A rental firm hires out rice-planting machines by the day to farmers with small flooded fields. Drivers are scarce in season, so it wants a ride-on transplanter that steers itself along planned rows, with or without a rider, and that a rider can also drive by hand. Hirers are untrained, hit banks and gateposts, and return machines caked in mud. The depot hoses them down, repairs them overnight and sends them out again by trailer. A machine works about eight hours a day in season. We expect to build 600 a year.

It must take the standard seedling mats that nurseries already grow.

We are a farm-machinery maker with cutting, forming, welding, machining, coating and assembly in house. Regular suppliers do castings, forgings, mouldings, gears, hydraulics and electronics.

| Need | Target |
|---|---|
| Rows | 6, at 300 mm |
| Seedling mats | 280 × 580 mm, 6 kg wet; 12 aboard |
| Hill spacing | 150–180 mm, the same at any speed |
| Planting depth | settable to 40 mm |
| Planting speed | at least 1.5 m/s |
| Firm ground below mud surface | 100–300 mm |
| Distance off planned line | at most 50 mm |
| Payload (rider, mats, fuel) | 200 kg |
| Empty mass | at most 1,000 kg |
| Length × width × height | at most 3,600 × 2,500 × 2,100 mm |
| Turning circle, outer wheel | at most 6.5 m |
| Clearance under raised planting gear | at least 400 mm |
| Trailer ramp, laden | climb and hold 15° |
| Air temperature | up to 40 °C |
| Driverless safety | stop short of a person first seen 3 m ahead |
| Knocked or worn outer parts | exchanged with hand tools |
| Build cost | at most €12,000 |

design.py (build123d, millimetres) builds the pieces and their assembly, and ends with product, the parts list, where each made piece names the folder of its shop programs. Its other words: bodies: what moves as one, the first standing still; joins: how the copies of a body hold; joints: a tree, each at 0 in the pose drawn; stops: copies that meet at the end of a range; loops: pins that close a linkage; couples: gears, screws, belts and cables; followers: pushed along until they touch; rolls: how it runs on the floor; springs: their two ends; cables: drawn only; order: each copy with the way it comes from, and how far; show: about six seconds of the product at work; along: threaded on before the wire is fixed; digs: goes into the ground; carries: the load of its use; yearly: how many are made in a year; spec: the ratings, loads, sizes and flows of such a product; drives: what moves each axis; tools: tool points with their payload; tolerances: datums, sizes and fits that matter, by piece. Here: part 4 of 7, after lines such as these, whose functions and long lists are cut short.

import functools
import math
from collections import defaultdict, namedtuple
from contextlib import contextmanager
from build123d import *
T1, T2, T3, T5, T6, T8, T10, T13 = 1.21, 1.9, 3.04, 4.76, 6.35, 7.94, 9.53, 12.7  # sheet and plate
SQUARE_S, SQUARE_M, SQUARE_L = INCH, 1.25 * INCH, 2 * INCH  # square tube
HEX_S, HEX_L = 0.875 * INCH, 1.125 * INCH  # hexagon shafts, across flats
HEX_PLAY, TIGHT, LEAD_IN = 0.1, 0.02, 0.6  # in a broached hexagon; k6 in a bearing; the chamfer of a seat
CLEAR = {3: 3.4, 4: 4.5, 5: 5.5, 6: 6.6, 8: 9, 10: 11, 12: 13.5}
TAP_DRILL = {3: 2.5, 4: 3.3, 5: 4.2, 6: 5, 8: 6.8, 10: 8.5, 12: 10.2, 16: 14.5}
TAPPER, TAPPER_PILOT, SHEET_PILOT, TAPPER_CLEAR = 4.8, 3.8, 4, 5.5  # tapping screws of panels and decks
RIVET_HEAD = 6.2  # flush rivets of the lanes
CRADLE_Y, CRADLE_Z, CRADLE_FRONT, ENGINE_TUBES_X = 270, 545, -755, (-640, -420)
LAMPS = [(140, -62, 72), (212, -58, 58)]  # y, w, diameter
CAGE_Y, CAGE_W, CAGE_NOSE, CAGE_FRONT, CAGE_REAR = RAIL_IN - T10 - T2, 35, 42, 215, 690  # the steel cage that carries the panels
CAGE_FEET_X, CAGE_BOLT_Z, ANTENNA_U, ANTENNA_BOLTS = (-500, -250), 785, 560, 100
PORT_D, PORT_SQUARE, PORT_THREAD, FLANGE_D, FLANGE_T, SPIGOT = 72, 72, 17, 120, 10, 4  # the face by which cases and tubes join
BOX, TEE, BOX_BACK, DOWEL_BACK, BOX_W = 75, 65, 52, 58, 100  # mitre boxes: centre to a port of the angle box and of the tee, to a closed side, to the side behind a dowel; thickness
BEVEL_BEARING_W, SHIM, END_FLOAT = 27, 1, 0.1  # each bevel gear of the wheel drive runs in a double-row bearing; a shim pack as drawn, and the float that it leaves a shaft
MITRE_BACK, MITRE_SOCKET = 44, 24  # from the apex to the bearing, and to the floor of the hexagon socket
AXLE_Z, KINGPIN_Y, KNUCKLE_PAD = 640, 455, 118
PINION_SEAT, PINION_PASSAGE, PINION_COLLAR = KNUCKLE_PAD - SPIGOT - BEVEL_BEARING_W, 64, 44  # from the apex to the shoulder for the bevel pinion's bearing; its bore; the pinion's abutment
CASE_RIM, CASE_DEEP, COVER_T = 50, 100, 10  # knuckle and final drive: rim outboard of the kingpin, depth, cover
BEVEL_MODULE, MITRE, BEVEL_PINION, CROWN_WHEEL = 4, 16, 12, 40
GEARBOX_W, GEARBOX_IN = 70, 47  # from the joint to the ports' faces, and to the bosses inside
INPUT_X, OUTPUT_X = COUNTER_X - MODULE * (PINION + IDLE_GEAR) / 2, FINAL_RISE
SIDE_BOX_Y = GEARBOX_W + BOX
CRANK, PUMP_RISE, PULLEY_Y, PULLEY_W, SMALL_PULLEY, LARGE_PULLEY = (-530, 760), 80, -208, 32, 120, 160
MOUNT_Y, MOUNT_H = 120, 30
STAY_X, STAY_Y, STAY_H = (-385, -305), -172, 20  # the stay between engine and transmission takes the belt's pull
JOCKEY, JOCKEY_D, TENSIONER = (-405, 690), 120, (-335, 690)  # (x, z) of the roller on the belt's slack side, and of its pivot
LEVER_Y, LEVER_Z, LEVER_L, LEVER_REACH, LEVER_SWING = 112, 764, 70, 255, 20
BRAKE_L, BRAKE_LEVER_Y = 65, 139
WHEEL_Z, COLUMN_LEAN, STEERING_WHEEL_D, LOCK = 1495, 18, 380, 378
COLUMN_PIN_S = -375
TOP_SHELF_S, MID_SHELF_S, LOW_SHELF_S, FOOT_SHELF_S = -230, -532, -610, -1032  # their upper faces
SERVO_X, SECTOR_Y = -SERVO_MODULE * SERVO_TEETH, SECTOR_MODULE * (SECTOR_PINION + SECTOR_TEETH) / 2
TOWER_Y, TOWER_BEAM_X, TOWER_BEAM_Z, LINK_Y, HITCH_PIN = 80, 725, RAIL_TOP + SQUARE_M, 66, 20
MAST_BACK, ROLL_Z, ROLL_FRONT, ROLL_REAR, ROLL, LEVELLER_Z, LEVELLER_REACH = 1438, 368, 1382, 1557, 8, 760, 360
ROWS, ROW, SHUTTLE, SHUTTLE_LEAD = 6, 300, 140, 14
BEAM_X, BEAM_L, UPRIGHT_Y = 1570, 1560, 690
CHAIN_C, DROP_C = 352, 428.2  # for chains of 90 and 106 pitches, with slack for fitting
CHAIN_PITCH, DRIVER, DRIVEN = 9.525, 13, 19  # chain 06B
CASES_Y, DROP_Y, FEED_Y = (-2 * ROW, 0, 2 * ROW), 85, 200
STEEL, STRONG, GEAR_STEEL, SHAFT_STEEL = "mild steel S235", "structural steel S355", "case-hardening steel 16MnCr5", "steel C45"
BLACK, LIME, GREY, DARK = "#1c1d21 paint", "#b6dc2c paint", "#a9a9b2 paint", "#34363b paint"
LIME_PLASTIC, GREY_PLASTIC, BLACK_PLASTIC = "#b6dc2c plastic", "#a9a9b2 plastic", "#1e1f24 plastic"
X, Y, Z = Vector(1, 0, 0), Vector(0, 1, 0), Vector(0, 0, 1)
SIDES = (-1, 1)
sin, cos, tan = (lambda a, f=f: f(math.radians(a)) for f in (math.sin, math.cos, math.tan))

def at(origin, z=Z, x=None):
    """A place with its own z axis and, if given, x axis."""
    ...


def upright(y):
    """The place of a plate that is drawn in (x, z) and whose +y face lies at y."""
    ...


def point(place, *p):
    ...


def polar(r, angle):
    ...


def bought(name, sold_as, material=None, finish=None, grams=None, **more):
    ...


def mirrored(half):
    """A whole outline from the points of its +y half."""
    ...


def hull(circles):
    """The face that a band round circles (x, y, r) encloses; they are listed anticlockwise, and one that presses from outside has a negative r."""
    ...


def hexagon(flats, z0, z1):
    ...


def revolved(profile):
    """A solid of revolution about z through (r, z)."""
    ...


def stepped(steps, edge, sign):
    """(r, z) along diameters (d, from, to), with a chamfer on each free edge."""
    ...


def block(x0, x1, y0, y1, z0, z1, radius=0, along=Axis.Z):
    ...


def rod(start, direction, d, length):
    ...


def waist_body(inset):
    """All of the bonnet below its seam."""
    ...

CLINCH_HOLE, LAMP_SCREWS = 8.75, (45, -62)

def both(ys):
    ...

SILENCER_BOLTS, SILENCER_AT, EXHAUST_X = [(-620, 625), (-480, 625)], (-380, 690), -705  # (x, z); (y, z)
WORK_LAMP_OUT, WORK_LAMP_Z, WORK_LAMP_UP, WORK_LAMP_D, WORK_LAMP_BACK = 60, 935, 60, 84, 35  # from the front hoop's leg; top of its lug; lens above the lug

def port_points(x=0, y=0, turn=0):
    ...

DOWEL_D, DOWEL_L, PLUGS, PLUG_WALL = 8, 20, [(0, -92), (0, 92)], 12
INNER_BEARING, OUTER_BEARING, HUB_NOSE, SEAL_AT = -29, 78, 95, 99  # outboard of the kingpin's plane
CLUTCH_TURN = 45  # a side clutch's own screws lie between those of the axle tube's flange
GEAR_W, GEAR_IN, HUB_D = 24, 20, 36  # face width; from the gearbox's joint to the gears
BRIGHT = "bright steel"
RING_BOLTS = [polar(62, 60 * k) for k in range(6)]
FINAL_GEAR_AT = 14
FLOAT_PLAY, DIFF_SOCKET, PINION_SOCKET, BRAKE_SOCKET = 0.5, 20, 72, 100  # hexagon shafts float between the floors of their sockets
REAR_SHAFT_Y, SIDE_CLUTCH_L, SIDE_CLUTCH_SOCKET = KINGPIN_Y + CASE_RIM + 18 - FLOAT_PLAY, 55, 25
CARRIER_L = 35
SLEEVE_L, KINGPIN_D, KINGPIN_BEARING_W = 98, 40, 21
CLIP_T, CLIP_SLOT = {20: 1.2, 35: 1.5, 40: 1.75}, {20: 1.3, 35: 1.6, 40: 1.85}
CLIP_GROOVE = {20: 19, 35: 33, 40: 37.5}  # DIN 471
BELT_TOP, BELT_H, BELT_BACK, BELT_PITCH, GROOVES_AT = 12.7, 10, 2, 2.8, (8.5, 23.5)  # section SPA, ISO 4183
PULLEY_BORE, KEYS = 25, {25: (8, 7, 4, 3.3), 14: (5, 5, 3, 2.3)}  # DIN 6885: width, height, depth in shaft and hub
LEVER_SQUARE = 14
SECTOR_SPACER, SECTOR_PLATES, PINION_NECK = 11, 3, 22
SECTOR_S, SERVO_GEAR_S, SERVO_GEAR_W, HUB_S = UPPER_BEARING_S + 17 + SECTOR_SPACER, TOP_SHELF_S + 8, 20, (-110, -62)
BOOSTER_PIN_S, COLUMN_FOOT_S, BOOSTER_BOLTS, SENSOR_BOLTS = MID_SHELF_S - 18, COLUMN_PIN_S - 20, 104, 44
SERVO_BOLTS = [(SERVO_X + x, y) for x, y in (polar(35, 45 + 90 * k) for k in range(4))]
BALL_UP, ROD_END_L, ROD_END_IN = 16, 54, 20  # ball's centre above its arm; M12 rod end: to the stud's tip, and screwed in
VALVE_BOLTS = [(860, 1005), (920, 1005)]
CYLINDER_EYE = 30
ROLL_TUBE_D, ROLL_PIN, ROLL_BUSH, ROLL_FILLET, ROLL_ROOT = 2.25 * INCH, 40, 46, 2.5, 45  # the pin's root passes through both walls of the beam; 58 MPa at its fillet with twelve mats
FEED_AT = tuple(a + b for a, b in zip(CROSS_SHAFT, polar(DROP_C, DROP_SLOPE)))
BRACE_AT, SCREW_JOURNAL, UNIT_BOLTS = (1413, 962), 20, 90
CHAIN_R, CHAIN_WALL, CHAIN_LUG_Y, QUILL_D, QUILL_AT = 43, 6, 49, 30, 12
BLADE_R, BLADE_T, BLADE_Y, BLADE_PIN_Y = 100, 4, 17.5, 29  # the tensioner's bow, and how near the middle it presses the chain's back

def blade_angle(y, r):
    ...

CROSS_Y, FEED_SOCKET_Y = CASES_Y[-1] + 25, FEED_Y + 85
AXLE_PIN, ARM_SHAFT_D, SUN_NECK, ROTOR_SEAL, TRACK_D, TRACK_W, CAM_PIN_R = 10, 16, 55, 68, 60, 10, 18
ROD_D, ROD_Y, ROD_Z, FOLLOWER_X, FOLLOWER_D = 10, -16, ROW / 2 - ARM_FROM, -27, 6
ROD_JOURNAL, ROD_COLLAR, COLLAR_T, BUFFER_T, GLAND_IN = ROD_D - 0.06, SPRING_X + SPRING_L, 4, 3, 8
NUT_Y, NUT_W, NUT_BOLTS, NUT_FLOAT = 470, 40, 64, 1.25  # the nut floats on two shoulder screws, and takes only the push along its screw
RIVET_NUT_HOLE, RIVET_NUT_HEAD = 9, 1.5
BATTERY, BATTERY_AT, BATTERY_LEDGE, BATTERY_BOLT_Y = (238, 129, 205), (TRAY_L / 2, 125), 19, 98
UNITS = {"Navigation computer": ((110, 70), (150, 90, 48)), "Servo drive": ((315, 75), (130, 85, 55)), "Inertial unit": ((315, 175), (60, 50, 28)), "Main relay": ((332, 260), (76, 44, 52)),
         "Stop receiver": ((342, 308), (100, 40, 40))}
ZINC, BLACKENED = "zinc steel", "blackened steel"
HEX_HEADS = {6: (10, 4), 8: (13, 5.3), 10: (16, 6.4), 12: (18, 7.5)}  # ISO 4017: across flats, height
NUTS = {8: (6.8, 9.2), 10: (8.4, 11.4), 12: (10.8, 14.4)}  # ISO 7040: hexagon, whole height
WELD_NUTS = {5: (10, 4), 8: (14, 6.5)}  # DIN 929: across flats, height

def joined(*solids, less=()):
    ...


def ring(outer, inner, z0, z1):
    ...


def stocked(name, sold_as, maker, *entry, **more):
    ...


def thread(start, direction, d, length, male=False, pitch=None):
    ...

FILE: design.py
def pan_screw(d, length, head, height, tip):
    profile = [(0, -length), (0.5 if tip else d / 2, -length), (d / 2, -length + (tip or 1)), (d / 2, 0), (head / 2, 0), (head / 2, 0.55 * height), (0.33 * head, height), (0, height)]
    return joined(revolved(profile), less=[Rot(0, 0, a) * block(-0.25 * head, 0.25 * head, -0.5, 0.5, height / 2, height) for a in (0, 90)])


def pan_head(d, length, head, height):
    return stocked(f"Pan screw M{d}x{length}", f"ISO7045 M{d}x{length}", lambda: pan_screw(d, length, head, height, 0))


def tapper(length):
    return stocked(f"Tapping screw {TAPPER}x{length}", f"TAPPING {TAPPER}x{length}", lambda: pan_screw(TAPPER, length, 9.1, 3.98, 3.84))


def nut(d):
    (flats, _), (height, top) = HEX_HEADS[d], NUTS[d]
    return stocked(f"Lock nut M{d}", f"ISO7040 M{d}", lambda: joined(hexagon(flats, 0, height), ring(0.85 * flats, 0, height, top), less=[ring(d, 0, 0, top)]))


def weld_nut(d):
    flats, height = WELD_NUTS[d]
    return stocked(f"Weld nut M{d}", f"hexagon weld nut DIN 929 M{d}", lambda: joined(hexagon(flats, 0, height), less=[ring(d, 0, 0, height)]), STEEL, BLACK, threads=[thread((0, 0, 0), Z, d, height)])


def grooved_pin(d, length, half=False):
    """The ridges of its grooves grip in the hole; half: the other half is a plain dowel or axle."""
    shape = lambda: revolved([(0, 0), (d / 2 - 0.4, 0), (d / 2, 1), (d / 2, length - 1), (d / 2 - 0.4, length), (0, length)])
    return stocked(f"Grooved pin {d}x{length}", f"grooved pin {d} x {length}, {'half length, ISO 8745' if half else 'full length, ISO 8740'}", shape, "steel", "bright steel")


def dowel(d, length):
    shape = lambda: revolved([(0, 0), (d / 2 - 0.3, 0), (d / 2, 0.6), (d / 2, length - 0.6), (d / 2 - 0.3, length), (0, length)])
    return stocked(f"Dowel {d}x{length}", f"hardened and ground dowel pin {d} m6 x {length}, ISO 8734", shape, "bearing steel", "bright steel")


def circlip(d):
    shape = lambda: joined(ring(1.22 * d, CLIP_GROOVE[d], 0, CLIP_T[d]), less=[block(-0.09 * d, 0.09 * d, -d, 0, 0, 3)])
    return stocked(f"Circlip {d}", f"circlip DIN 471 {d} x {CLIP_T[d]}", shape, "spring steel", "blackened spring steel", round(d * d / 280, 1))


def bush(bore, outer, length, flange=None, material="phosphor bronze"):
    """A plain bush from z = 0 down; its flange (diameter, thickness) lies on z = 0."""
    shape = lambda: joined(ring(outer, bore, -length, 0), *([ring(flange[0], bore, 0, flange[1])] if flange else []))
    size = f"{round(bore)} x {outer} x {length}"
    return stocked(f"Bush {size.replace(' ', '')}", f"{'flanged ' if flange else ''}sintered bronze bush {size}", shape, material, "bronze")


def shims(bore):
    outer = {26: 37, 35: 45}[bore]
    return stocked(f"Shim pack {bore}", f"shim washers DIN 988 {bore} x {outer}, a pack of 0.2 to 1.8 in steps of 0.05, picked at assembly", lambda: ring(outer, bore + 0.1, 0, SHIM), "steel", "bright steel")


def tube_plug(d, wall):
    bore = d / 2 - wall
    return stocked(f"Tube plug {d:.0f}", f"ribbed end plug for round tube {d:.1f} x {wall}", lambda: revolved([(0, -12), (bore - 1, -12), (bore, -10), (bore, 0), (d / 2 - 0.2, 0), (d / 2 - 1.5, 2.5), (0, 2.5)]), "LDPE", BLACK_PLASTIC, round(d * d / 200))


BEARINGS = {  # outside, inner ring's outside, width, bore, grams, as sold
    "Small bearing": (52, 36, 15, HEX_S, 130, "sealed ball bearing, 7/8 inch hexagon bore x 52 x 15"),
    "Wheel bearing": (72, 48, 17, HEX_L, 340, "sealed ball bearing, 1 1/8 inch hexagon bore x 72 x 17"),
    "Gear bearing": (72, 47, 17, 35, 290, "ball bearing 6207-2RS, 35 x 72 x 17"),
    "Quill bearing": (55, 38, 13, 30, 115, "ball bearing 6006-2RS, 30 x 55 x 13"),
    "One-way bearing": (47, 30, 14, 20, 110, "one-way ball bearing with sprags CSK20-2RS, 20 x 47 x 14, 50 N m"),
    "Bevel bearing": (72, 47, BEVEL_BEARING_W, 35, 440, "double-row angular contact ball bearing 3207-2RS, 35 x 72 x 27"),
    "Kingpin bearing": (68, 49, KINGPIN_BEARING_W, 40, 260, "double-row angular contact ball bearing 3008-2RS, 40 x 68 x 21")}


def bearing_rings(kind):
    outer, middle, width, bore, grams, sold_as = BEARINGS[kind]
    r, a, b = middle / 2, 0.3 * width, 0.7 * width
    outside = lambda: revolved([(r + 0.05, 0.5), (outer / 2 - 5, 0.5), (outer / 2 - 5, 0), (outer / 2 - 0.6, 0), (outer / 2, 0.6), (outer / 2, width - 0.6), (outer / 2 - 0.6, width), (outer / 2 - 5, width),
                                (outer / 2 - 5, width - 0.5), (r + 0.05, width - 0.5), (r + 0.05, b), (r - 1.5, b), (r - 1.5, a), (r + 0.05, a)])
    hole = hexagon(bore + HEX_PLAY, 0, width) if bore in (HEX_S, HEX_L) else revolved([(0, 0), *stepped([(bore, 0, width)], LEAD_IN, -1), (0, width)])
    inside = lambda: joined(ring(middle, 0, 0, width), less=[hole, ring(middle, middle - 3.1, a - 0.05, b + 0.05)])
    return [stocked(f"{kind} {part} ring", sold_as, shape, "bearing steel", "bright steel", round(share * grams)) for part, shape, share in (("outer", outside, 0.65), ("inner", inside, 0.35))]


@bought("Roll bush", f"flanged bronze bush {ROLL_PIN} x {ROLL_BUSH} x 30 with graphite plugs, its mouth chamfered {ROLL_FILLET}", "phosphor bronze", "bronze")
def make_roll_bush():
    r, seat = ROLL_PIN / 2, ROLL_BUSH / 2
    return revolved([(r, -30), (seat, -30), (seat, 0), (28, 0), (28, 3), (r + ROLL_FILLET, 3), (r, 3 - ROLL_FILLET)])


@bought("Jam nut", "ISO4035 M12")
def make_jam_nut():
    return joined(hexagon(18, 0, 6), less=[ring(12, 0, 0, 6)])


@bought("Ball spacer", "misalignment spacer for M12 rod ends, 12 x 17 x 8", ZINC, ZINC)
def make_ball_spacer():
    return revolved([(6.05, 0), (7.6, 0), (8.5, BALL_UP - 8), (6.05, BALL_UP - 8)])


@bought("Clinch nut", "CLINCH M6")
def make_clinch_nut():
    return joined(ring(11, 6, 0, 4), ring(8.7, 6, -0.9, 0))


@bought("Rivet nut", "closed-end rivet nut M6 with underhead seal, for walls of 3 to 5.5", "stainless steel", "stainless steel", 6, threads=[thread((0, 0, -9), -Z, 6, 11.5)])
def make_rivet_nut():
    return joined(ring(13, 0, 0, RIVET_NUT_HEAD), ring(RIVET_NUT_HOLE, 0, -22, 0), less=[ring(7.2, 0, -9, RIVET_NUT_HEAD), ring(6, 0, -20.5, -9)])


@bought("Oil plug", "filler and drain plug M12 x 1.75 with captive seal", ZINC, ZINC, 24, threads=[thread((0, 0, 0), -Z, 12, PLUG_WALL, True)])
def make_oil_plug():
    return joined(ring(12, 0, -PLUG_WALL, 0), ring(20, 0, 0, 3), hexagon(13, 3, 9))


@bought("Sensor magnet", "MAGNET 10x2")
def make_sensor_magnet():
    return ring(10, 0, 0, 2)


EYE_W = 30


def shoulder_screw(length):
    shape = lambda: joined(ring(6, 0, -11, -2.6), ring(4.58, 0, -2.6, 0), ring(8, 0, 0, length), ring(13, 0, length, length + 5.5), less=[hexagon(4, length + 2.2, length + 5.5)])
    return stocked(f"Shoulder screw 8x{length}", f"shoulder screw 8 x {length}, M6, ISO 7379, 12.9", shape, "alloy steel 12.9", BLACKENED, round(7 + 0.4 * length), threads=[thread((0, 0, -2.6), -Z, 6, 8.4, True)])


@bought("Pedal pad", "ribbed rubber pedal pad 90 x 60 on a steel back, with stud M10", "rubber NR", "black rubber", 160, threads=[thread((0, 0, 0), -Z, 10, 16, True)])
def make_pedal_pad():
    return joined(block(-30, 30, -45, 45, 0, 12, 10), ring(10, 0, -16, 0), less=[block(x - 2, x + 2, -45, 45, 10, 12) for x in range(-20, 21, 10)])


def lip_seal(name, shaft, seat, grams):
    r, outer = shaft / 2, seat / 2
    shape = lambda: revolved([(outer, 0), (outer, 8), (r, 8), (r, 2), (r + 2.5, 2), (r + 2.5, 6), (outer - 2, 6), (outer - 2, 0)])
    stocked(name, f"rotary shaft seal {shaft} x {seat} x 8, type AS, nbr", shape, "rubber NBR", "black rubber", grams)


lip_seal("Hub seal", 45, 62, 22)
lip_seal("Rotor seal", SUN_NECK, 68, 20)
lip_seal("Arm seal", TRACK_D, 75, 25)


@bought("Rod gland", f"stuffing gland M16 x 1.5 with wiper and lip seal for a {ROD_D} mm rod", "brass", "brass", 16, threads=[thread((0, 0, 0), -Z, 16, GLAND_IN, True)])
def make_rod_gland():
    return joined(ring(16, 0, -GLAND_IN, 0), hexagon(19, 0, 6), less=[ring(ROD_D, 0, -GLAND_IN, 6)])


@bought("Rod buffer", f"rubber washer 14.5 x 10.5 x {BUFFER_T}, 90 shore", "rubber NBR", "black rubber", 0.3)
def make_rod_buffer():
    return ring(TAP_DRILL[16], 10.5, 0, BUFFER_T)


@bought("Flush rivet", "countersunk blind rivet 4 x 10, ISO 15978", "aluminium", "aluminium", 0.6)
def make_flush_rivet():
    r, head = SHEET_PILOT / 2, RIVET_HEAD / 2
    return revolved([(1, 0), (head, 0), (r, r - head), (r, -10), (1, -10)])


ROD_END = "ball joint M12 for tie rods, sealed, 19 kN"


@bought("Rod end", ROD_END, ZINC, ZINC, 59, threads=[thread((0, 0, -ROD_END_L), Z, 12, 33, True)])
def make_rod_end():
    return joined(rod((0, -6, 0), Y, 32, 12), rod((0, 0, -14), -Z, 12, ROD_END_L - 14) & block(-7, 7, -7, 7, -60, -16), block(-5, 5, -5, 5, -17, -13), less=[Solid.make_sphere(11.15)])


@bought("Rod end ball", ROD_END, "bearing steel", "chrome", 26)
def make_rod_end_ball():
    return joined(Solid.make_sphere(11.11) & block(-12, 12, -12, 12, -8, 8), less=[ring(12, 0, -8, 8)])


# ================================================================ bevel gears and sprockets, as sold with hexagon bores
def bevel(teeth, mate, front, back, hub, bore):
    """Straight bevel teeth round the apex at the origin. front: a boss (d, z); back: the face for the bearing; hub: (d, end)."""
    m, angle, toe = BEVEL_MODULE, math.degrees(math.atan2(teeth, mate)), 0.7
    reach = m * teeth / 2 / sin(angle)
    on_cone = lambda share, h: (share * (reach * sin(angle) + h * cos(angle)), share * (reach * cos(angle) - h * sin(angle)))
    dish, heel = on_cone(toe, -1.4 * m), on_cone(1, -1.4 * m)
    nose = [(0, front[1]), (front[0] / 2, front[1]), (front[0] / 2, dish[1])] if front else [(0, dish[1])]
    blank = revolved([*nose, dish, on_cone(toe, 0.8 * m), on_cone(1, 0.8 * m), heel, (heel[0] - 0.6 * (back - heel[1]) * (teeth >= mate), back), (hub[0] / 2, back), (hub[0] / 2, hub[1]), (0, hub[1])])
    spread = m * cos(angle) / teeth  # flanks open faster on a small gear
    flank = [(-1.1 * m, 0.5 * m + 3.4 * spread), (0, 0.86 * m), (m, 1.25 * m + 3.4 * spread)]
    sections = [Wire.make_polygon([Vector(on_cone(share, h)[0], share * w, on_cone(share, h)[1]) for h, w in flank + [(h, -w) for h, w in flank[::-1]]]) for share in (toe - 0.1, 1.1)]
    gap = Solid.make_loft(sections, ruled=True)
    return joined(blank, less=[Rot(0, 0, 360 * (k + 0.5) / teeth) * gap for k in range(teeth)] + bore)


JOURNAL = 35 + TIGHT


def mitre(bore=(), journal=BEVEL_BEARING_W):
    return bevel(MITRE, MITRE, (32, MITRE_SOCKET - 3), MITRE_BACK, (JOURNAL, MITRE_BACK + journal), list(bore))


STUB_END, STUB_PIN, YOKE_FROM, YOKE_L = 113, 95, 77, 70  # from the apex; the yoke from its cross to its hub's end


@bought("Mitre gear", "mitre gear module 4, 16 teeth, hardened, 7/8 inch hexagon socket", GEAR_STEEL, BRIGHT)
def make_mitre_gear():
    return mitre([hexagon(HEX_S + HEX_PLAY, MITRE_SOCKET, 100)])


@bought("Through mitre gear", "mitre gear module 4, 16 teeth, hardened, 7/8 inch hexagon bore", GEAR_STEEL, BRIGHT)
def make_through_mitre_gear():
    return mitre([hexagon(HEX_S + HEX_PLAY, 0, 100)], 17)


@bought("Stub mitre gear", "mitre gear module 4, 16 teeth, hardened, with 7/8 inch hexagon stub shaft", GEAR_STEEL, BRIGHT)
def make_stub_mitre_gear():
    return joined(mitre(), hexagon(HEX_S, MITRE_BACK + BEVEL_BEARING_W, STUB_END), less=[rod((0, -20, STUB_PIN), Y, 8, 40)])


@bought("Input mitre gear", "mitre gear module 4, 16 teeth, hardened, with journal for two bearings and 7/8 inch hexagon stub shaft", GEAR_STEEL, BRIGHT)
def make_input_mitre_gear():
    groove = TEE + CARRIER_L
    return joined(mitre(), ring(JOURNAL, 0, MITRE_BACK + 17, groove + 6), hexagon(HEX_S, groove + 6, STUB_END + CARRIER_L), less=[ring(40, CLIP_GROOVE[35], groove, groove + CLIP_SLOT[35]), rod((0, -20, STUB_PIN + CARRIER_L), Y, 8, 40)])


PINION_BACK = PINION_SEAT - SHIM
BEVEL_SET = "matched crown wheel and pinion set module 4, 12:40, hardened and lapped, with hexagon bores"


@bought("Bevel pinion", BEVEL_SET, GEAR_STEEL, BRIGHT)
def make_bevel_pinion():
    teeth = bevel(BEVEL_PINION, CROWN_WHEEL, None, PINION_BACK, (JOURNAL, PINION_SEAT + BEVEL_BEARING_W), [])
    return joined(teeth, ring(PINION_COLLAR, 0, PINION_BACK - 3, PINION_BACK), less=[hexagon(HEX_S + HEX_PLAY, PINION_SOCKET, 120)])


def crown_wheel(hub_end):
    return bevel(CROWN_WHEEL, BEVEL_PINION, (44, FINAL_GEAR_AT), 36, (46, hub_end - SHIM), [hexagon(HEX_L + HEX_PLAY, 0, 100)])


@bought("Crown wheel", BEVEL_SET, GEAR_STEEL, BRIGHT)
def make_crown_wheel():
    return crown_wheel(OUTER_BEARING)


@bought("Rear crown wheel", BEVEL_SET, GEAR_STEEL, BRIGHT)
def make_rear_crown_wheel():
    return crown_wheel(CASE_RIM)


def sprocket_tip(teeth):
    return CHAIN_PITCH / 2 / sin(180 / teeth) + 2.5


SHAFT_PLAY = 0.6  # on the cross shaft, which passes four sprockets


def sprocket(teeth, play):
    """Its quill runs in the case's two bearings, and has a funnel at each end for the shaft."""
    seats = [rod((*polar(sprocket_tip(teeth) - 2.5, 360 * k / teeth), -3), Z, 6.5, 6) for k in range(teeth)]
    funnels = [Solid.make_cone(13.6, 10.6, 5, Plane((0, 0, 25 * s), z_dir=Z * -s)) for s in SIDES]
    return joined(ring(2 * sprocket_tip(teeth), 0, -2.6, 2.6), ring(QUILL_D + TIGHT, 0, -25, 25), ring(36, 0, 7, QUILL_AT), ring(36, 0, -QUILL_AT, -7), less=[*seats, *funnels, hexagon(HEX_S + play, -25, 25)])


@bought("Driving sprocket", f"sprocket 06B-1, {DRIVER} teeth, double hub {QUILL_D}, loose 7/8 inch hexagon bore", SHAFT_STEEL, BLACKENED)
def make_driving_sprocket():
    return sprocket(DRIVER, SHAFT_PLAY)


@bought("Drop sprocket", f"sprocket 06B-1, {DRIVEN} teeth, double hub {QUILL_D}, loose 7/8 inch hexagon bore", SHAFT_STEEL, BLACKENED)
def make_drop_sprocket():
    return sprocket(DRIVEN, SHAFT_PLAY)


@bought("Driven sprocket", f"sprocket 06B-1, {DRIVEN} teeth, double hub {QUILL_D}, 7/8 inch hexagon bore", SHAFT_STEEL, BLACKENED)
def make_driven_sprocket():
    return sprocket(DRIVEN, HEX_PLAY)


def band(wheels, section):
    """A closed loop of one section (out from the wheels' radii, z) round wheels (x, y, r)."""
    path = hull(wheels).outer_wire()
    start, ahead = path.position_at(0), path.tangent_at(0)
    out = ahead.cross(Z) * (1 if ahead.cross(Z).dot(start - path.center()) > 0 else -1)
    with BuildPart() as loop:
        sweep(Face(Wire.make_polygon([start + out * h + Z * z for h, z in section])), path)
    return loop.part


def chain(c):
    wheels = [(0, 0, sprocket_tip(DRIVER)), (c, 0, sprocket_tip(DRIVEN)), (c / 2, BLADE_Y + BLADE_R, -BLADE_R - 1.6)]
    return band(wheels, mirrored([(0, 2.9), (-6.6, 2.9), (-6.6, 5.4), (1.6, 5.4)]))


@bought("Chain", "roller chain 06B-1, simplex, 90 pitches", "steel", BLACKENED, 350, flexible=True)
def make_chain():
    return chain(CHAIN_C)


@bought("Drop chain", "roller chain 06B-1, simplex, 106 pitches", "steel", BLACKENED, 413, flexible=True)
def make_drop_chain():
    return chain(DROP_C)


@bought("Chain tensioner", "blade chain tensioner for 06B: a nylon shoe on a leaf spring, 20 N at this bow, 8 more of travel", "PA6", BLACK_PLASTIC, 22)
def make_chain_tensioner():
    """From its eye at the origin; its tail slides on the case's wall."""
    middle, inner = BLADE_R - BLADE_T / 2, BLADE_R - BLADE_T
    eye, tail = blade_angle(BLADE_PIN_Y, middle), blade_angle(CHAIN_R - CHAIN_WALL - 0.22, inner)
    with BuildPart() as blade:
        with BuildSketch():
            with BuildLine():
                arcs = [CenterArc(polar(middle, 90 - eye), r, -90 - eye, eye + tail) for r in (BLADE_R, inner)]
                for end in (0, 1):
                    Line(arcs[0] @ end, arcs[1] @ end)
            make_face()
        extrude(amount=6, both=True)
        Cylinder(6, 19)
        Cylinder(3.05, 19, mode=Mode.SUBTRACT)
    return blade.part


PUMP = (INPUT_X, AXLE_Z + PUMP_RISE)


@bought("V-belt", "banded high-power wedge belt 2/SPA, 1060 long, for a back-side tensioner", "rubber CR", "black rubber", 320, flexible=True)
def make_v_belt():
    foot = BELT_TOP / 2 - BELT_H * tan(19)
    ribs = [p for z in GROOVES_AT for p in ((0.4, z - BELT_TOP / 2), (0, z - BELT_TOP / 2), (-BELT_H, z - foot), (-BELT_H, z + foot), (0, z + BELT_TOP / 2), (0.4, z + BELT_TOP / 2))]
    wheels = [(*CRANK, SMALL_PULLEY / 2 + BELT_PITCH), (*JOCKEY, -JOCKEY_D / 2 - BELT_BACK), (*PUMP, LARGE_PULLEY / 2 + BELT_PITCH)]
    return band(wheels, ribs + [(BELT_BACK, ribs[-1][1]), (BELT_BACK, ribs[0][1])])


SPRUNG_ARM = f"belt tensioner with sealed spring and damper, 300 N, flat roller {JOCKEY_D} x 36"


@bought("Tensioner", SPRUNG_ARM, "aluminium", "aluminium", 520, threads=[thread((TENSIONER[0], -CRADLE_Y, TENSIONER[1]), Y, 10, 16)])
def make_tensioner():
    (x, z), face = TENSIONER, PULLEY_Y - PULLEY_W - 4
    with BuildPart() as arm:
        extrude(upright(face) * hull([(x, z, 22), (*JOCKEY, 14)]), amount=8, dir=-Y)
    return joined(rod((x, -CRADLE_Y, z), Y, 56, CRADLE_Y + face - 8), arm.part, rod((JOCKEY[0], face, JOCKEY[1]), Y, 17, PULLEY_W + 6), less=[rod((x, -CRADLE_Y, z), Y, 10, 16)])


@bought("Tensioner roller", SPRUNG_ARM, "steel", ZINC, 720)
def make_tensioner_roller():
    return ring(JOCKEY_D, 17.1, -2, PULLEY_W + 2)


# ================================================================ engine and transmission units
ENGINE = "diesel engine, 3 cylinders, 0.8 litre, water-cooled, 16 kW at 3200 rpm, with 12 V starter, glow plugs, 60 A alternator, governor actuator and stop solenoid"
ENGINE_FOOT, ENGINE_FACE, FOOT_T = CRADLE_Z + SQUARE_L + MOUNT_H, -190, 10
ENGINE_FEET = [(x, y) for x in ENGINE_TUBES_X for y in both([MOUNT_Y])]
EXHAUST_OUT = (-640, -115, 960)


STAY_Z = LEVER_Z - 4
STAY_EYES = [Vector(x, STAY_Y, STAY_Z) for x in STAY_X]


@bought("Engine", ENGINE, "cast iron", "#3a3d42 paint", 92000, threads=[thread(STAY_EYES[0], -Z, 8, 18)])
def make_engine():
    x, z = CRANK
    slab = lambda half, z0, z1, y0=-150, y1=150: block(x - half, x + half, y0, y1, z0, z1, 14)
    parts = [slab(72, 585, 680, -120, 120), slab(85, 660, 860), slab(66, 860, 1000), slab(78, 1000, 1070), slab(56, 1070, 1118, -135, 135), rod((x, ENGINE_FACE, z), Y, 240, 42)]
    parts += [block(min(fx, x) - 22, max(fx, x) + 22, y - 22, y + 22, ENGINE_FOOT, ENGINE_FOOT + FOOT_T, 8) for fx, y in ENGINE_FEET] + [block(x - 80, x + 80, -145, 145, ENGINE_FOOT, 665)]
    parts += [rod((x + 110, -150, 890), Y, 76, 170), block(x, x + 110, -150, -120, 860, 920), rod((x - 120, 30, 900), Y, 110, 115), block(x - 120, x, 60, 100, 880, 920), rod((x + 60, 90, 790), X, 72, 95)]
    parts += [rod((x - 98, -120, 1030), Y, 48, 240), rod(EXHAUST_OUT, Z, 36, 70), block(EXHAUST_OUT[0], x - 98, -125, -105, 1010, 1040), rod((x + 115, -110, 1080), Y, 96, 220), block(x, x + 115, -30, 30, 1040, 1065)]
    parts.append(block(x + 100, STAY_X[0] + 14, STAY_Y - 14, STAY_Y + 14, STAY_Z - 26, STAY_Z, 6))
    return joined(*parts, less=[rod((x, ENGINE_FACE, z), Y, 35.1, 40), rod(STAY_EYES[0], -Z, 8, 18)] + [rod((fx, y, ENGINE_FOOT), Z, CLEAR[8], FOOT_T) for fx, y in ENGINE_FEET])


def pulley_shaft(inside):
    """The keyed end that carries a pulley from z = 0, and the journal behind it."""
    end, (width, height, depth, _) = PULLEY_W - FLOAT_PLAY, KEYS[PULLEY_BORE]
    return joined(ring(35, 0, PULLEY_Y - ENGINE_FACE - inside, 0), ring(PULLEY_BORE - 0.02, 0, 0, end), block(0, PULLEY_BORE / 2 + height - depth, -width / 2 + 0.02, width / 2 - 0.02, 2, end - 2), less=[ring(8, 0, end - 20, end)])


PULLEY_THREAD = [thread((0, 0, PULLEY_W - FLOAT_PLAY), -Z, 8, 20)]


@bought("Crankshaft", ENGINE, "alloy steel", BRIGHT, threads=PULLEY_THREAD)
def make_crankshaft():
    return pulley_shaft(39.9)


@bought("Engine mount", "oil-proof engine mount 40 x 30, M8, 70 shore", "rubber NR", "black rubber", 87, threads=[thread((0, 0, 0), Z, 8, 10), thread((0, 0, MOUNT_H), Z, 8, 23, True)])
def make_engine_mount():
    return joined(ring(40, 0, 0, MOUNT_H), ring(8, 0, MOUNT_H, MOUNT_H + 23), less=[ring(8, 0, 0, 10)])


@bought("Engine stay", f"engine stay with two bonded rubber bushes for M8, {STAY_X[1] - STAY_X[0]} between centres", "steel", BLACK, 210)
def make_engine_stay():
    return joined(block(*STAY_X, STAY_Y - 7, STAY_Y + 7, STAY_Z + 4, STAY_Z + STAY_H - 4), *[p for eye in STAY_EYES for p in (rod(eye + Z * 2, Z, 30, STAY_H - 4), rod(eye, Z, 16, STAY_H))], less=[rod(eye, Z, 8.4, STAY_H) for eye in STAY_EYES])


RADIATOR_X, RADIATOR_W, RADIATOR_H, RADIATOR_FEET, LUG_Y = -467, 310, 340, 95, LEVER_Y + LEVER_L
CORE_Y, FAN_D, FAN_Z = (212, 244), 280, 1030  # the fan draws air in through the right vent; it leaves by the left vent, the nose and the open floor
CORE_RIM, SEAL_W, SEAL_H = 4.5, 10, 6.4  # a rim on the core meets a foam strip
HEADER_AT = (-505, 120)  # (x, y) of the expansion tank, whose cap stands in the cage top's window


def core_frame(low, high):
    """A frame round the core, between two heights above its face."""
    field = lambda inset: block(RADIATOR_X - RADIATOR_W / 2 + inset, RADIATOR_X + RADIATOR_W / 2 - inset, CORE_Y[1] + low, CORE_Y[1] + high, FAN_Z - RADIATOR_H / 2 + 20 + inset, FAN_Z + RADIATOR_H / 2 - 22 - inset)
    return joined(field(0), less=[field(SEAL_W)])


@bought("Radiator", f"radiator {RADIATOR_W} x {RADIATOR_H} with clear expansion tank 0.5 litre, pressure cap and shrouded fan {FAN_D}, 12 V 160 W, its thermostat and 20 A fuse", "aluminium", BLACK, 5800)
def make_radiator():
    x, foot, (inner, outer), (hx, hy) = RADIATOR_X, LEVER_Z + T10, CORE_Y, HEADER_AT
    feet, half, low, top = [x + a * RADIATOR_FEET for a in SIDES], RADIATOR_W / 2, FAN_Z - RADIATOR_H // 2, FAN_Z + RADIATOR_H // 2
    fins = [block(x - half + 10, x + half - 10, outer - 3, outer, z, z + 5) for z in range(low + 30, top - 30, 12)]
    legs = [p for f in feet for p in (block(f - 12, f + 12, LUG_Y - 12, inner, foot, foot + 4), block(f - 12, f + 12, inner, inner + 20, foot, low))]
    header = [block(hx - 50, hx + 50, hy - 45, hy + 45, top - 45, top + 15, 12), rod((hx, hy, top + 15), Z, 44, 16), block(hx - 35, hx + 35, hy, inner, top - 22, top - 2)]
    return joined(block(x - half, x + half, inner, outer, low, top, 8, Axis.Y), *fan_shroud(at((x, inner, FAN_Z), -Y), FAN_D), core_frame(0, CORE_RIM), *legs, *header, less=[rod((f, LUG_Y, foot), Z, CLEAR[6], 4) for f in feet] + fins)


def fan_shroud(place, d):
    return [place * p for p in (ring(d + 8, d, 0, 22), ring(100, 0, 0, 44), *[Rot(0, 0, a) * block(-d / 2 - 1, d / 2 + 1, -3, 3, 17, 21) for a in range(0, 180, 30)])]


@bought("Radiator seal", f"self-adhesive EPDM foam strip {SEAL_W} x {SEAL_H}, laid as a frame", "foam", "black rubber", 20)
def make_radiator_seal():  # it sticks on the cage's side, and the core's rim squeezes it by 27%
    gap = CAGE_Y - CORE_Y[1]
    return core_frame(gap - SEAL_H, gap)


@bought("Silencer", "exhaust silencer 110 x 300 with heat shield and bracket", "stainless steel", "stainless steel", 3100)
def make_silencer():
    (y, z), ((x0, low), (x1, _)), wall = SILENCER_AT, SILENCER_BOLTS, -CRADLE_Y - T8
    tail = (EXHAUST_X + 265, y, z - 15)
    with BuildPart() as can:
        add(rod((EXHAUST_X - 35, y, z), X, 110, 300))
        fillet(can.edges().filter_by(GeomType.CIRCLE), 14)
    return joined(can.part, rod(tail, X, 32, 60), rod((EXHAUST_X, y, z), Y, 34, 62), block(x0 - 16, x1 + 16, wall - 5, wall, low - 14, z + 5), *[block(x - 14, x + 14, y, wall, z, z + 5) for x in (x0, x1)],
                  less=[rod((x, wall, low), -Y, CLEAR[8], 5) for x in (x0, x1)] + [rod(tail, X, 28, 60)])


HST = "hydrostatic transmission 16 kW: swash-plate pump and piston motor of 21 cm3, with 6 cm3 charge and service pump, relief valve, case drain, and a bypass valve 12 V 15 W that is open without current"
HST_L, HST_SEAT = -ENGINE_FACE - GEARBOX_W, 84


def lever_shaft(reach):
    """A shaft that ends in a square for a lever on z = 0."""
    half = LEVER_SQUARE / 2
    return joined(ring(22, 0, -reach, 0), block(-half, half, -half, half, 0, T10 - FLOAT_PLAY), less=[ring(8, 0, -12, T10)])


LEVER_THREAD = [thread((0, 0, T10 - FLOAT_PLAY), -Z, 8, 21)]
LEVER_UP, LEVER_OUT = LEVER_Z - AXLE_Z, LEVER_Y - GEARBOX_W


HST_FRONT, HST_REAR, HST_STAY = -80, 92, (STAY_X[1] - INPUT_X, STAY_Z - AXLE_Z, -STAY_Y - GEARBOX_W)
DIVIDER_ON_HST, DIVIDER_H, DIVIDER_SEAT, DIVIDER_SCREWS = at((HST_FRONT, 25, 48), -X, Y), 34, 13, [(-22, -14), (22, -14)]
BYPASS_AT, BYPASS_L = (HST_REAR, 20, 35), 50


@bought("Transmission", HST, "aluminium", DARK, 16300, threads=[thread(HST_STAY, -Y, 8, 18)] + [thread(point(DIVIDER_ON_HST, x, y, 0), X, 6, 14) for x, y in DIVIDER_SCREWS])
def make_transmission():
    """z points out from the gearbox's face, y up."""
    holes = [h for x, y in port_points() for h in (rod((x, y, 0), Z, CLEAR[8], HST_L), rod((x, y, HST_SEAT), Z, 15, HST_L))]
    holes += [rod(point(DIVIDER_ON_HST, x, y, 0), X, 6, 14) for x, y in DIVIDER_SCREWS]
    return joined(block(HST_FRONT, HST_REAR, -85, STAY_Z - AXLE_Z, 0, HST_L, 16), ring(PORT_D - 0.04, 0, -SPIGOT, 0), rod(BYPASS_AT, X, 32, BYPASS_L),
                  less=holes + [rod(HST_STAY, -Y, 8, 18), ring(35.1, 0, -SPIGOT, 30), rod((0, PUMP_RISE, HST_L), -Z, 35.1, 30), rod((0, LEVER_UP, LEVER_OUT), -Y, 22.1, 30)])


@bought("Pump shaft", HST, "alloy steel", BRIGHT, threads=PULLEY_THREAD)
def make_pump_shaft():
    return pulley_shaft(29.9)


@bought("Motor shaft", HST, "alloy steel", BRIGHT, threads=[thread((0, 0, FLOAT_PLAY), Z, 8, 20)])
def make_motor_shaft():
    return joined(hexagon(HEX_S, FLOAT_PLAY, GEARBOX_IN), ring(35, 0, GEARBOX_IN, GEARBOX_W + 29.9), less=[ring(8, 0, 0, 20 + FLOAT_PLAY)])


@bought("Swash plate shaft", HST, "alloy steel", BRIGHT, threads=LEVER_THREAD)
def make_swash_plate_shaft():
    return lever_shaft(29.9)


@bought("Flow divider", "priority flow divider for a pump's port face: 6 l/min with its own relief of 70 bar, the rest at up to 210 bar, G3/8", "steel", ZINC, 1000)
def make_flow_divider():
    return joined(block(-35, 35, -32, 32, 0, DIVIDER_H, 3), rod((0, -32, DIVIDER_H / 2), -Y, 22, 16), less=[rod((x, y, z), Z, d, DIVIDER_H) for x, y in DIVIDER_SCREWS for d, z in ((CLEAR[6], 0), (11, DIVIDER_SEAT))])


COOLER_X, COOLER_W, COOLER_H, COOLER_Y, COOLER_FAN, COOLER_FEET = 1095, 260, 270, (-257, -212), 225, 105
COOLER_LOW = 795  # its core stands above the axle hanger's nuts
COOLER_Z = COOLER_LOW + COOLER_H / 2


@bought("Oil cooler", f"air blast oil cooler {COOLER_W} x {COOLER_H} x 45, 65 W/K at 8 l/min, with cold bypass and guarded fan {COOLER_FAN}, 12 V 80 W IP68, its thermostat and fused lead 10 A", "aluminium", BLACK, 4800)
def make_oil_cooler():
    x, foot, (outer, inner), half = COOLER_X, LEVER_Z + T10, COOLER_Y, COOLER_W / 2
    feet = [x + a * COOLER_FEET for a in SIDES]
    fins = [block(x - half + 10, x + half - 10, outer, outer + 3, z, z + 5) for z in range(COOLER_LOW + 36, COOLER_LOW + COOLER_H - 36, 12)]
    legs = [p for f in feet for p in (block(f - 12, f + 12, inner, 12 - LUG_Y, foot, foot + 4), block(f - 12, f + 12, inner - 20, inner, foot, COOLER_LOW))]
    return joined(block(x - half, x + half, outer, inner, COOLER_LOW, COOLER_LOW + COOLER_H, 8, Axis.Y), *fan_shroud(at((x, inner, COOLER_Z), Y), COOLER_FAN), *legs,
                  less=[rod((f, -LUG_Y, foot), Z, CLEAR[6], 4) for f in feet] + fins)


OIL_LUGS_X, OIL_X, OIL_W, OIL_FLOOR = (525, 815), (540, 800), 140, 625


@bought("Oil tank", "hydraulic oil tank 4.5 litres with suction strainer, return filter and filler breather", "aluminium", BLACK, 1900)
def make_oil_tank():
    front, rear = OIL_LUGS_X
    return joined(block(*OIL_X, -LUG_Y - OIL_W / 2, -LUG_Y + OIL_W / 2, OIL_FLOOR, LEVER_Z - 2, 16), block(front - 12, rear + 12, -LUG_Y - 14, -LUG_Y + 14, LEVER_Z - 4, LEVER_Z, 4), rod((OIL_X[1] - 32, -LUG_Y - 46, LEVER_Z - 2), Z, 34, 24),
                  less=[rod((x, -LUG_Y, LEVER_Z), -Z, CLEAR[6], 4) for x in OIL_LUGS_X])


BRAKE = "wet multi-disc brake 300 N m, spring-applied and released by oil through its 12 V 15 W valve, with self-returning cam for a pedal"
BRAKE_VALVE_H, BRAKE_CAM_OUT = 88, BRAKE_LEVER_Y - GEARBOX_W


@bought("Brake", BRAKE, "cast iron", DARK, 5200)
def make_brake():
    """z points out from the gearbox's face, y up; two pegs end the lever's swing."""
    reach, flank = 32, math.degrees(math.acos(8 / LEVER_L) - math.acos(24 / 32))
    pegs = [rod((*polar(reach, 90 + a), BRAKE_L), Z, 10, BRAKE_CAM_OUT - BRAKE_L + 8) for a in (-flank, flank + LEVER_SWING)]
    return joined(ring(118, 0, 0, BRAKE_L), block(-22, 22, 50, BRAKE_VALVE_H, 8, 52, 4), *pegs, less=[ring(50.1, 0, 0, 34), ring(22.1, 0, 38, BRAKE_L)] + [rod((x, y, 0), Z, CLEAR[8], BRAKE_L) for x, y in port_points()])


@bought("Brake hub", BRAKE, "alloy steel", BRIGHT)
def make_brake_hub():
    return joined(ring(50, 0, 0.1, 33.9), less=[hexagon(HEX_S + HEX_PLAY, 0, BRAKE_SOCKET - GEARBOX_W)])


@bought("Brake cam", BRAKE, "alloy steel", BRIGHT, threads=LEVER_THREAD)
def make_brake_cam():
    return lever_shaft(BRAKE_CAM_OUT - 38.1)


@bought("Differential", "limited-slip bevel differential with lock, 7/8 inch hexagon side gears", "ductile iron", BRIGHT, 4600)
def make_differential():
    seat = GEARBOX_W - SPIGOT - 17
    steps = [(JOURNAL, -seat - 17, -seat), (46, -seat, -44), (76, -44, -16), (110, -16, 12), (140, 12, GEAR_IN), (89.9, GEAR_IN, 44), (46, 44, seat), (JOURNAL, seat, seat + 17)]
    return joined(*[ring(d, 0, z0, z1) for d, z0, z1 in steps], less=[hexagon(HEX_S + HEX_PLAY, *sorted((s * DIFF_SOCKET, s * 70))) for s in SIDES] + [rod((x, y, 12), Z, CLEAR[8], 8) for x, y in RING_BOLTS])


SIDE_CLUTCH = "spring-engaged tooth clutch 400 N m in a sealed flange housing, released by 12 V 36 W"


@bought("Side clutch", SIDE_CLUTCH, "steel", BLACKENED, 2900, threads=[thread((x, y, SIDE_CLUTCH_L), -Z, 8, PORT_THREAD) for x, y in port_points()])
def make_side_clutch():
    holes = [rod((x, y, z), Z, d, SIDE_CLUTCH_L) for x, y in port_points(turn=CLUTCH_TURN) for z, d in ((0, CLEAR[8]), (FLANGE_T, 14))]
    holes += [rod((x, y, SIDE_CLUTCH_L), -Z, 8, PORT_THREAD) for x, y in port_points()]
    return joined(ring(PORT_D - 0.04, 0, -SPIGOT, 0), ring(FLANGE_D, 0, 0, SIDE_CLUTCH_L), less=[ring(50.1, 0, -SPIGOT, SIDE_CLUTCH_L), ring(PORT_D, 0, SIDE_CLUTCH_L - SPIGOT, SIDE_CLUTCH_L), *holes])


def side_clutch_hub(flats):
    return joined(ring(50, 0, 0.5, SIDE_CLUTCH_L / 2), less=[hexagon(flats + HEX_PLAY, 0, SIDE_CLUTCH_SOCKET)])


@bought("Side clutch input", SIDE_CLUTCH, "steel", BRIGHT, 300)
def make_side_clutch_input():
    return side_clutch_hub(HEX_L)


@bought("Side clutch output", SIDE_CLUTCH, "steel", BRIGHT, 350)
def make_side_clutch_output():
    return side_clutch_hub(HEX_S)


CLUTCH, CLUTCH_END = "electromagnetic clutch 12 V 48 W with torque limiter 40 N m and freewheel", 190


@bought("PTO clutch", CLUTCH, "steel", BLACKENED, 4500)
def make_pto_clutch():
    holes = [h for x, y in port_points() for h in (rod((x, y, BOX), Z, CLEAR[8], 20), rod((x, y, BOX + 20), Z, 15, 100))]
    return joined(ring(PORT_D - 0.04, 0, BOX - SPIGOT, BOX), ring(FLANGE_D, 0, BOX, BOX + 20), ring(86, 0, BOX + 20, CLUTCH_END), less=[ring(50.1, 0, 0, CLUTCH_END), *holes])

@bought("Clutch input hub", CLUTCH, "steel", BRIGHT, 500)
def make_clutch_input_hub():
    return joined(ring(50, 0, BOX, STUB_END + 4), less=[hexagon(HEX_S + HEX_PLAY, 0, STUB_END + FLOAT_PLAY)])


PTO_SHIFT = CLUTCH_END + 2 - YOKE_FROM


@bought("Clutch output shaft", CLUTCH, "steel", BRIGHT, 1200)
def make_clutch_output_shaft():
    return joined(ring(50, 0, STUB_END + 4.1, CLUTCH_END), hexagon(HEX_S, CLUTCH_END, STUB_END + PTO_SHIFT), less=[rod((0, -20, STUB_PIN + PTO_SHIFT), Y, 8, 40)])


CARDAN = "telescopic cardan shaft, series 0, 985 between joints, 7/8 inch hexagon yokes, with guard tubes and cones to ISO 5674"
CARDAN_FRONT = Vector(OUTPUT_X + CLUTCH_END + 2 + YOKE_L, SIDE_BOX_Y, AXLE_Z)
CARDAN_REAR, TRUNNION = Vector(FEED_AT[0] - CARRIER_L - YOKE_FROM - YOKE_L, FEED_Y, FEED_AT[1]), 24


def yoke(*parts, less=()):
    """A fork round the cross at the origin; its ears lie along x."""
    ears = [p for s in SIDES for p in (rod((s * 19, 0, 0), X * s, 26, 9), block(s * 19, s * 28, -13, 13, 0, 30))]
    return joined(*ears, block(-28, 28, -13, 13, 28, 36), *parts, less=[rod((-30, 0, 0), X, 14.1, 60), *less])


@bought("Cardan yoke", CARDAN, "forged steel", BLACK, 480)
def make_cardan_yoke():
    pin = YOKE_L - (STUB_PIN - YOKE_FROM)
    return yoke(ring(40, 0, 30, YOKE_L), less=[hexagon(HEX_S + HEX_PLAY, YOKE_L - (STUB_END - YOKE_FROM) - 1, YOKE_L), rod((0, -20, pin), Y, 8, 40)])


@bought("Cardan cross", CARDAN, "alloy steel", BRIGHT, 150)
def make_cardan_cross():
    return joined(*[p for v in (X, Y) for p in (rod(v * -28, v, 14, 56), rod(v * -18.9, v, 17, 37.8))], block(-11, 11, -11, 11, -9.5, 9.5))


@bought("Cardan tube", CARDAN, "steel", BLACK, 2000)
def make_cardan_tube():
    return yoke(block(-15, 15, -15, 15, 34, 700, 4), less=[block(-12.1, 12.1, -12.1, 12.1, 40, 700)])


@bought("Cardan shaft", CARDAN, "steel", BRIGHT, 2200)
def make_cardan_shaft():
    return yoke(block(-12, 12, -12, 12, 34, 520, 2))


def cardan_guard(d, length, square):
    r, mouth, neck = d / 2, 50, 60
    shell = revolved([(mouth, -12), (mouth - 6, 36), (r, neck), (r, length), (r - 2, length), (r - 2, neck + 10), (0, neck + 10), (0, neck - 2), (r - 1, neck - 2), (mouth - 8, 35), (mouth - 2, -12)])
    return joined(shell, less=[block(-square / 2, square / 2, -square / 2, square / 2, 0, neck + 10)])


@bought("Inner cardan guard", CARDAN, "HDPE", BLACK_PLASTIC, 260)
def make_inner_cardan_guard():
    return cardan_guard(48, 700, 30)


@bought("Outer cardan guard", CARDAN, "HDPE", BLACK_PLASTIC, 210)
def make_outer_cardan_guard():
    return cardan_guard(54, 480, 24)


SHUTTLE_SCREW = f"self-reversing lead screw 22 x {SHUTTLE_LEAD}, stroke {2 * SHUTTLE}, with follower nut"
UNIT_Y = UPRIGHT_Y + T8


@bought("Shuttle screw", SHUTTLE_SCREW, "alloy steel", BRIGHT, 1500)
def make_shuttle_screw():
    socket, seat = FEED_SOCKET_Y - FEED_Y, MITRE_BACK + 17
    return joined(ring(JOURNAL, 0, MITRE_BACK, seat), ring(42, 0, seat, socket + 6), ring(22, 0, socket + 6, UPRIGHT_Y - FEED_Y - 6), ring(SCREW_JOURNAL + TIGHT, 0, UPRIGHT_Y - FEED_Y - 6, UNIT_Y - FEED_Y + 36), less=[hexagon(HEX_S + HEX_PLAY, 0, socket)])


@bought("Shuttle nut", SHUTTLE_SCREW, "phosphor bronze", "bronze", 360, threads=[thread((x, 0, 0), -Z, 6, 12) for x in both([NUT_BOLTS / 2])])
def make_shuttle_nut():
    return joined(ring(32, 0, -12, NUT_W - 12), block(-NUT_BOLTS / 2 - 8, NUT_BOLTS / 2 + 8, -16, 16, -12, 0, 8), less=[ring(22.1, 0, -12, NUT_W)] + [rod((x, 0, 0), -Z, 6, 12) for x in both([NUT_BOLTS / 2])])


FLANGE_UNIT = "oval flange bearing unit UCFL204, bore 20"


@bought("Flange unit", FLANGE_UNIT, "cast iron", DARK, 330)
def make_flange_unit():
    with BuildPart() as housing:
        extrude(hull([(-UNIT_BOLTS / 2, 0, 11.5), (0, 0, 30), (UNIT_BOLTS / 2, 0, 11.5), (0, 0, 30)]), amount=11, dir=Z)
    return joined(housing.part, ring(58, 0, 11, 25.5), less=[ring(29.7, 0, 0, 26)] + [rod((x, 0, 0), Z, 12, 11) for x in both([UNIT_BOLTS / 2])])


@bought("Flange unit ring", FLANGE_UNIT, "bearing steel", BRIGHT, 120)
def make_flange_unit_ring():
    return ring(29.6, SCREW_JOURNAL, 2.3, 33.3)


# ================================================================ steering, hitch and lever units
SERVO = "servo motor 400 W 3000 rpm with encoder and planetary gearbox 30:1, flange 60, shaft 14"
SERVO_HOLES = [(x - SERVO_X, y) for x, y in SERVO_BOLTS]
SERVO_SHOULDER = SERVO_GEAR_S - TOP_SHELF_S + T8


@bought("Steering servo", SERVO, "aluminium", BLACK, 2900, threads=[thread((x, y, 0), -Z, 5, 10) for x, y in SERVO_HOLES])
def make_steering_servo():
    return joined(block(-30, 30, -30, 30, -20, 0, 4), ring(58, 0, -75, -20), block(-30, 30, -30, 30, -170, -75, 8), ring(54, 0, -195, -170), ring(50, 0, 0, 3), block(-12, 12, 30, 42, -165, -135),
                  less=[ring(17.1, 0, -20, 3)] + [rod((x, y, 0), -Z, 5, 10) for x, y in SERVO_HOLES])


SERVO_END = SERVO_SHOULDER + SERVO_GEAR_W - FLOAT_PLAY


@bought("Servo shaft", SERVO, "alloy steel", BRIGHT, threads=[thread((0, 0, SERVO_END), -Z, 5, 12)])
def make_servo_shaft():
    width, height, depth, _ = KEYS[14]
    return joined(ring(17, 0, -19.9, SERVO_SHOULDER), ring(13.98, 0, SERVO_SHOULDER, SERVO_END), block(0, 7 + height - depth, 0.02 - width / 2, width / 2 - 0.02, SERVO_SHOULDER + 2, SERVO_END - 2), less=[ring(5, 0, SERVO_END - 12, SERVO_END)])


BOOSTER, BOOSTER_H = "hydraulic steering torque generator 60 cm3, 70 bar", 120


@bought("Booster", BOOSTER, "cast iron", DARK, 3800)
def make_booster():
    return joined(block(-30, 30, -64, 64, 0, 12, 12), ring(84, 0, 0, BOOSTER_H), block(-46, -30, -28, 28, 60, 96), less=[ring(36.1, 0, 0, BOOSTER_H)] + [rod((0, y, 0), Z, CLEAR[8], 12) for y in both([BOOSTER_BOLTS / 2])])


@bought("Booster rotor", BOOSTER, "alloy steel", BRIGHT, 1100)
def make_booster_rotor():
    pin, upper, floor = BOOSTER_PIN_S - MID_SHELF_S, COLUMN_PIN_S - MID_SHELF_S, COLUMN_FOOT_S - FLOAT_PLAY - MID_SHELF_S
    return joined(ring(36, 0, pin - 10, upper + 15), less=[ring(PINION_NECK, 0, pin - 10, -7.5), hexagon(HEX_S + HEX_PLAY, floor, upper + 15), rod((-20, 0, pin), X, 8, 40), rod((0, -20, upper), Y, 6, 40)])


@bought("Angle sensor", "absolute magnetic angle sensor 12 V, CAN", "PA6", BLACK_PLASTIC, 60)
def make_angle_sensor():
    return joined(ring(22, 0, -24, 0), block(-28, 28, -13, 13, 0, 4, 6), ring(32, 0, 0, 18), less=[rod((x, 0, 0), Z, CLEAR[4], 4) for x in both([SENSOR_BOLTS / 2])])


@bought("Steering wheel", f"steering wheel {STEERING_WHEEL_D}, three spokes, polyurethane on steel, 7/8 inch hexagon hub", "foam", BLACK_PLASTIC, 1500)
def make_steering_wheel():
    reach = STEERING_WHEEL_D / 2 - 14
    with BuildPart() as wheel:
        with BuildSketch(Plane.YZ):
            with Locations((reach, 0)):
                RectangleRounded(28, 30, 12)
        revolve(axis=Axis.Z)
        add(revolved([(0, HUB_S[0]), (30, HUB_S[0]), (52, HUB_S[0] + 22), (52, HUB_S[1] + 8), (42, HUB_S[1] + 20), (19, HUB_S[1] + 20), (19, HUB_S[1]), (0, HUB_S[1])]))
        for angle in (0, 110, -110):
            root, tip = Vector(*polar(32, angle), HUB_S[1] - 16), Vector(*polar(reach - 2, angle), -1)
            add(Solid.make_cone(14, 10, (tip - root).length, Plane(root, x_dir=polar(1, angle + 90), z_dir=tip - root)))
        add(hexagon(HEX_S + HEX_PLAY, *HUB_S), mode=Mode.SUBTRACT)
    return wheel.part


def actuator(name, rating, stroke, drawn, grams):
    """Its case from the pin at the origin along x, and its rod with the eye at x = drawn; both eyes stand on z = 0."""
    sold_as, closed, middle = f"electric linear actuator 12 V, {rating}, stroke {stroke}, with potentiometer and CAN", drawn - stroke / 2, EYE_W / 2
    eye = lambda x: ring(20, 0, 0.1, EYE_W - 0.1).moved(Pos(x, 0, 0))
    case = lambda: joined(eye(0), block(0, 22, -8, 8, 6, EYE_W - 6), block(20, 52, -17, 60, 1, EYE_W + 7, 12, Axis.X), rod((50, 0, middle), X, 28, closed - 68), rod((50, 41, middle + 4), X, 35, 88),
                          less=[ring(8.1, 0, 0, EYE_W), rod((56, 0, middle), X, 16.1, closed)])
    push_rod = lambda: joined(eye(drawn), rod((drawn, 0, middle), -X, 16, closed - 57), less=[rod((drawn, 0, 0), Z, 8.1, EYE_W)])
    stocked(name, sold_as, case, "aluminium", "aluminium", grams)
    stocked(f"{name} rod", sold_as, push_rod, "stainless steel", "stainless steel", grams // 7)


actuator("Lever actuator", "500 N, 18 mm/s, a switch input that sends it to mid-stroke", 80, LEVER_REACH, 950)
actuator("Roll actuator", "1500 N, 25 mm/s", 150, LEVELLER_REACH, 1700)

CYLINDER_CLOSED, CYLINDER_STROKE = 550, 170  # its ends are the ends of the lift
CYLINDER = f"hydraulic cylinder 40/25 x {CYLINDER_STROKE}, {CYLINDER_CLOSED} closed, eye ends for 20 mm pins, 180 bar, with built-in stroke sensor, CAN"
BARREL_END, CYLINDER_PORTS = 330, (170, 295)


def cylinder_eye():
    return ring(40, 0, -CYLINDER_EYE / 2, CYLINDER_EYE / 2), ring(HITCH_PIN + 0.05, 0, -CYLINDER_EYE, CYLINDER_EYE)


@bought("Lift cylinder", CYLINDER, "steel", BLACK, 2900)
def make_lift_cylinder():
    eye, hole = cylinder_eye()
    return joined(eye, rod((14, 0, 0), X, 28, 30), rod((40, 0, 0), X, 50, BARREL_END - 40), *[rod((x, 0, 0), Y, 22, 38) for x in CYLINDER_PORTS], less=[hole, rod((60, 0, 0), X, 25.1, BARREL_END)])


@bought("Piston rod", CYLINDER, "steel", "chrome", 2100)
def make_piston_rod():
    eye, hole = cylinder_eye()
    return joined(eye, rod((-12, 0, 0), -X, 25, CYLINDER_CLOSED - 60 - 12), less=[hole])


@bought("Lift valve", "proportional solenoid valve 4/3, 12 V 30 W, 0.2 to 7 l/min, with bypass compensator, load check, lowering flow regulator 5 l/min and relief 140 bar, G3/8", "steel", BLACKENED, 2800)
def make_lift_valve():
    half = (VALVE_BOLTS[1][0] - VALVE_BOLTS[0][0]) / 2
    return joined(block(-42, 42, -28, 28, 0, 48, 4), rod((-92, 0, 26), X, 38, 184), *[rod((x, 28, 26), Y, 22, 24) for x in both([18])], less=[rod((x, 0, 0), Z, CLEAR[6], 48) for x in both([half])])


# ================================================================ lamps and electrics
@bought("Headlamp bar", "four-lens LED headlamp 12 V 28 W, IP67", "PC", "#737c86 plastic", 1100, threads=[thread((CAGE_NOSE, y, LAMP_SCREWS[1]), X, 5, 14) for y in both([LAMP_SCREWS[0]])])
def make_headlamp_bar():
    w, back = LAMP_SCREWS[1], 128
    pods = [(rod((-20, s * y, z), X, d, back + 20) & waist_body(1)).solid() for y, z, d in LAMPS for s in SIDES]
    return joined(*pods, block(back - 18, back, -LAMPS[1][0], LAMPS[1][0], w - 20, w + 20), block(CAGE_NOSE, back, -60, 60, w - 16, w + 16), less=[rod((CAGE_NOSE, y, w), X, 5, 14) for y in both([LAMP_SCREWS[0]])])


@bought("Work lamp", "round LED work lamp 12 V 6 W, IP67", "PC", "#aab2ba plastic", 260, threads=[thread((0, 0, 0), Z, 8, 14)])
def make_work_lamp():
    r = WORK_LAMP_D / 2
    head = revolved([(0, -22), (20, -20), (r - 5, -14), (r - 5, -16), (r, -16), (r, 2), (r - 8, 20), (16, 30), (6, 30), (6, WORK_LAMP_BACK), (0, WORK_LAMP_BACK)])
    return joined(at((0, 0, WORK_LAMP_UP), X) * head, ring(18, 0, 0, 30), less=[ring(8, 0, 0, 14)])


ANTENNA_PLUG = 14


@bought("Antenna", "RTK satellite antenna and receiver 12 V 3 W, CAN", "ASA", "white plastic", 450, threads=[thread((0, y, 0), Z, 5, 12) for y in both([ANTENNA_BOLTS / 2])])
def make_antenna():
    return joined(revolved([(0, 0), (66, 0), (66, 20), (56, 42), (30, 55), (0, 58)]), ring(12, 0, -ANTENNA_PLUG, 0), less=[rod((0, y, 0), Z, 5, 12) for y in both([ANTENNA_BOLTS / 2])])


POSTS = [(x, 40) for x in both([90])]


@bought("Battery", "lead-acid starter battery 12 V 45 Ah", "PP", BLACK_PLASTIC, 12500)
def make_battery():
    length, width, height = BATTERY
    with BuildPart() as case:
        add(block(-length / 2, length / 2, -width / 2, width / 2, 0, height, 6))
        fillet(case.edges().group_by(Axis.Z)[-1], 3)
    return joined(case.part, block(10 - length / 2, length / 2 - 10, -width / 2 - 6, width / 2 + 6, 0, BATTERY_LEDGE), *[rod((x, y, height), Z, 17, 18) for x, y in POSTS])


SOCKET_H = 8
SOCKETS = {"Navigation computer": [(-50, -15), (-20, 15), (50, 15), (20, 15)], "Servo drive": [(-45, -20), (-15, 22), (15, 22), (45, -20)], "Inertial unit": [(0, 0)], "Main relay": [(-26, -11), (0, -11), (-26, 11), (0, 11), (26, 11), (26, -11)],
           "Stop receiver": [(-36, 0), (12, 0), (36, 0), (-12, 0)]}


def flanged_unit(name, sold_as, grams, finish):
    length, width, height = UNITS[name][1]
    shape = lambda: joined(block(-length / 2, length / 2, -width / 2, width / 2, 0, height, 5), block(-length / 2 - 17, length / 2 + 17, -14, 14, 0, 3, 4), *[rod((x, y, height), Z, 14, SOCKET_H) for x, y in SOCKETS[name]],
                           less=[rod((x, 0, 0), Z, CLEAR[5], 3) for x in both([length / 2 + 9])])
    stocked(name, sold_as, shape, "aluminium", finish, grams)


flanged_unit("Navigation computer", "vehicle computer 12 V 15 W with radio modem, CAN, IP67", 900, BLACK)
flanged_unit("Servo drive", "servo drive 12 V 45 A with 48 V booster, CAN, IP67", 800, "aluminium")
flanged_unit("Inertial unit", "inertial measuring unit 12 V 1 W, CAN, IP67", 120, BLACK)
flanged_unit("Main relay", "sealed power box: safety relay 12 V 120 A with forced contacts, fuses of 60, 30 and 15 A, and minus bar", 320, BLACK_PLASTIC)
flanged_unit("Stop receiver", "radio emergency stop 12 V 3 W, PL d, with hand transmitter for 200 m: two forced contacts, an input for a seat switch, CAN watchdog, IP67", 350, BLACK_PLASTIC)
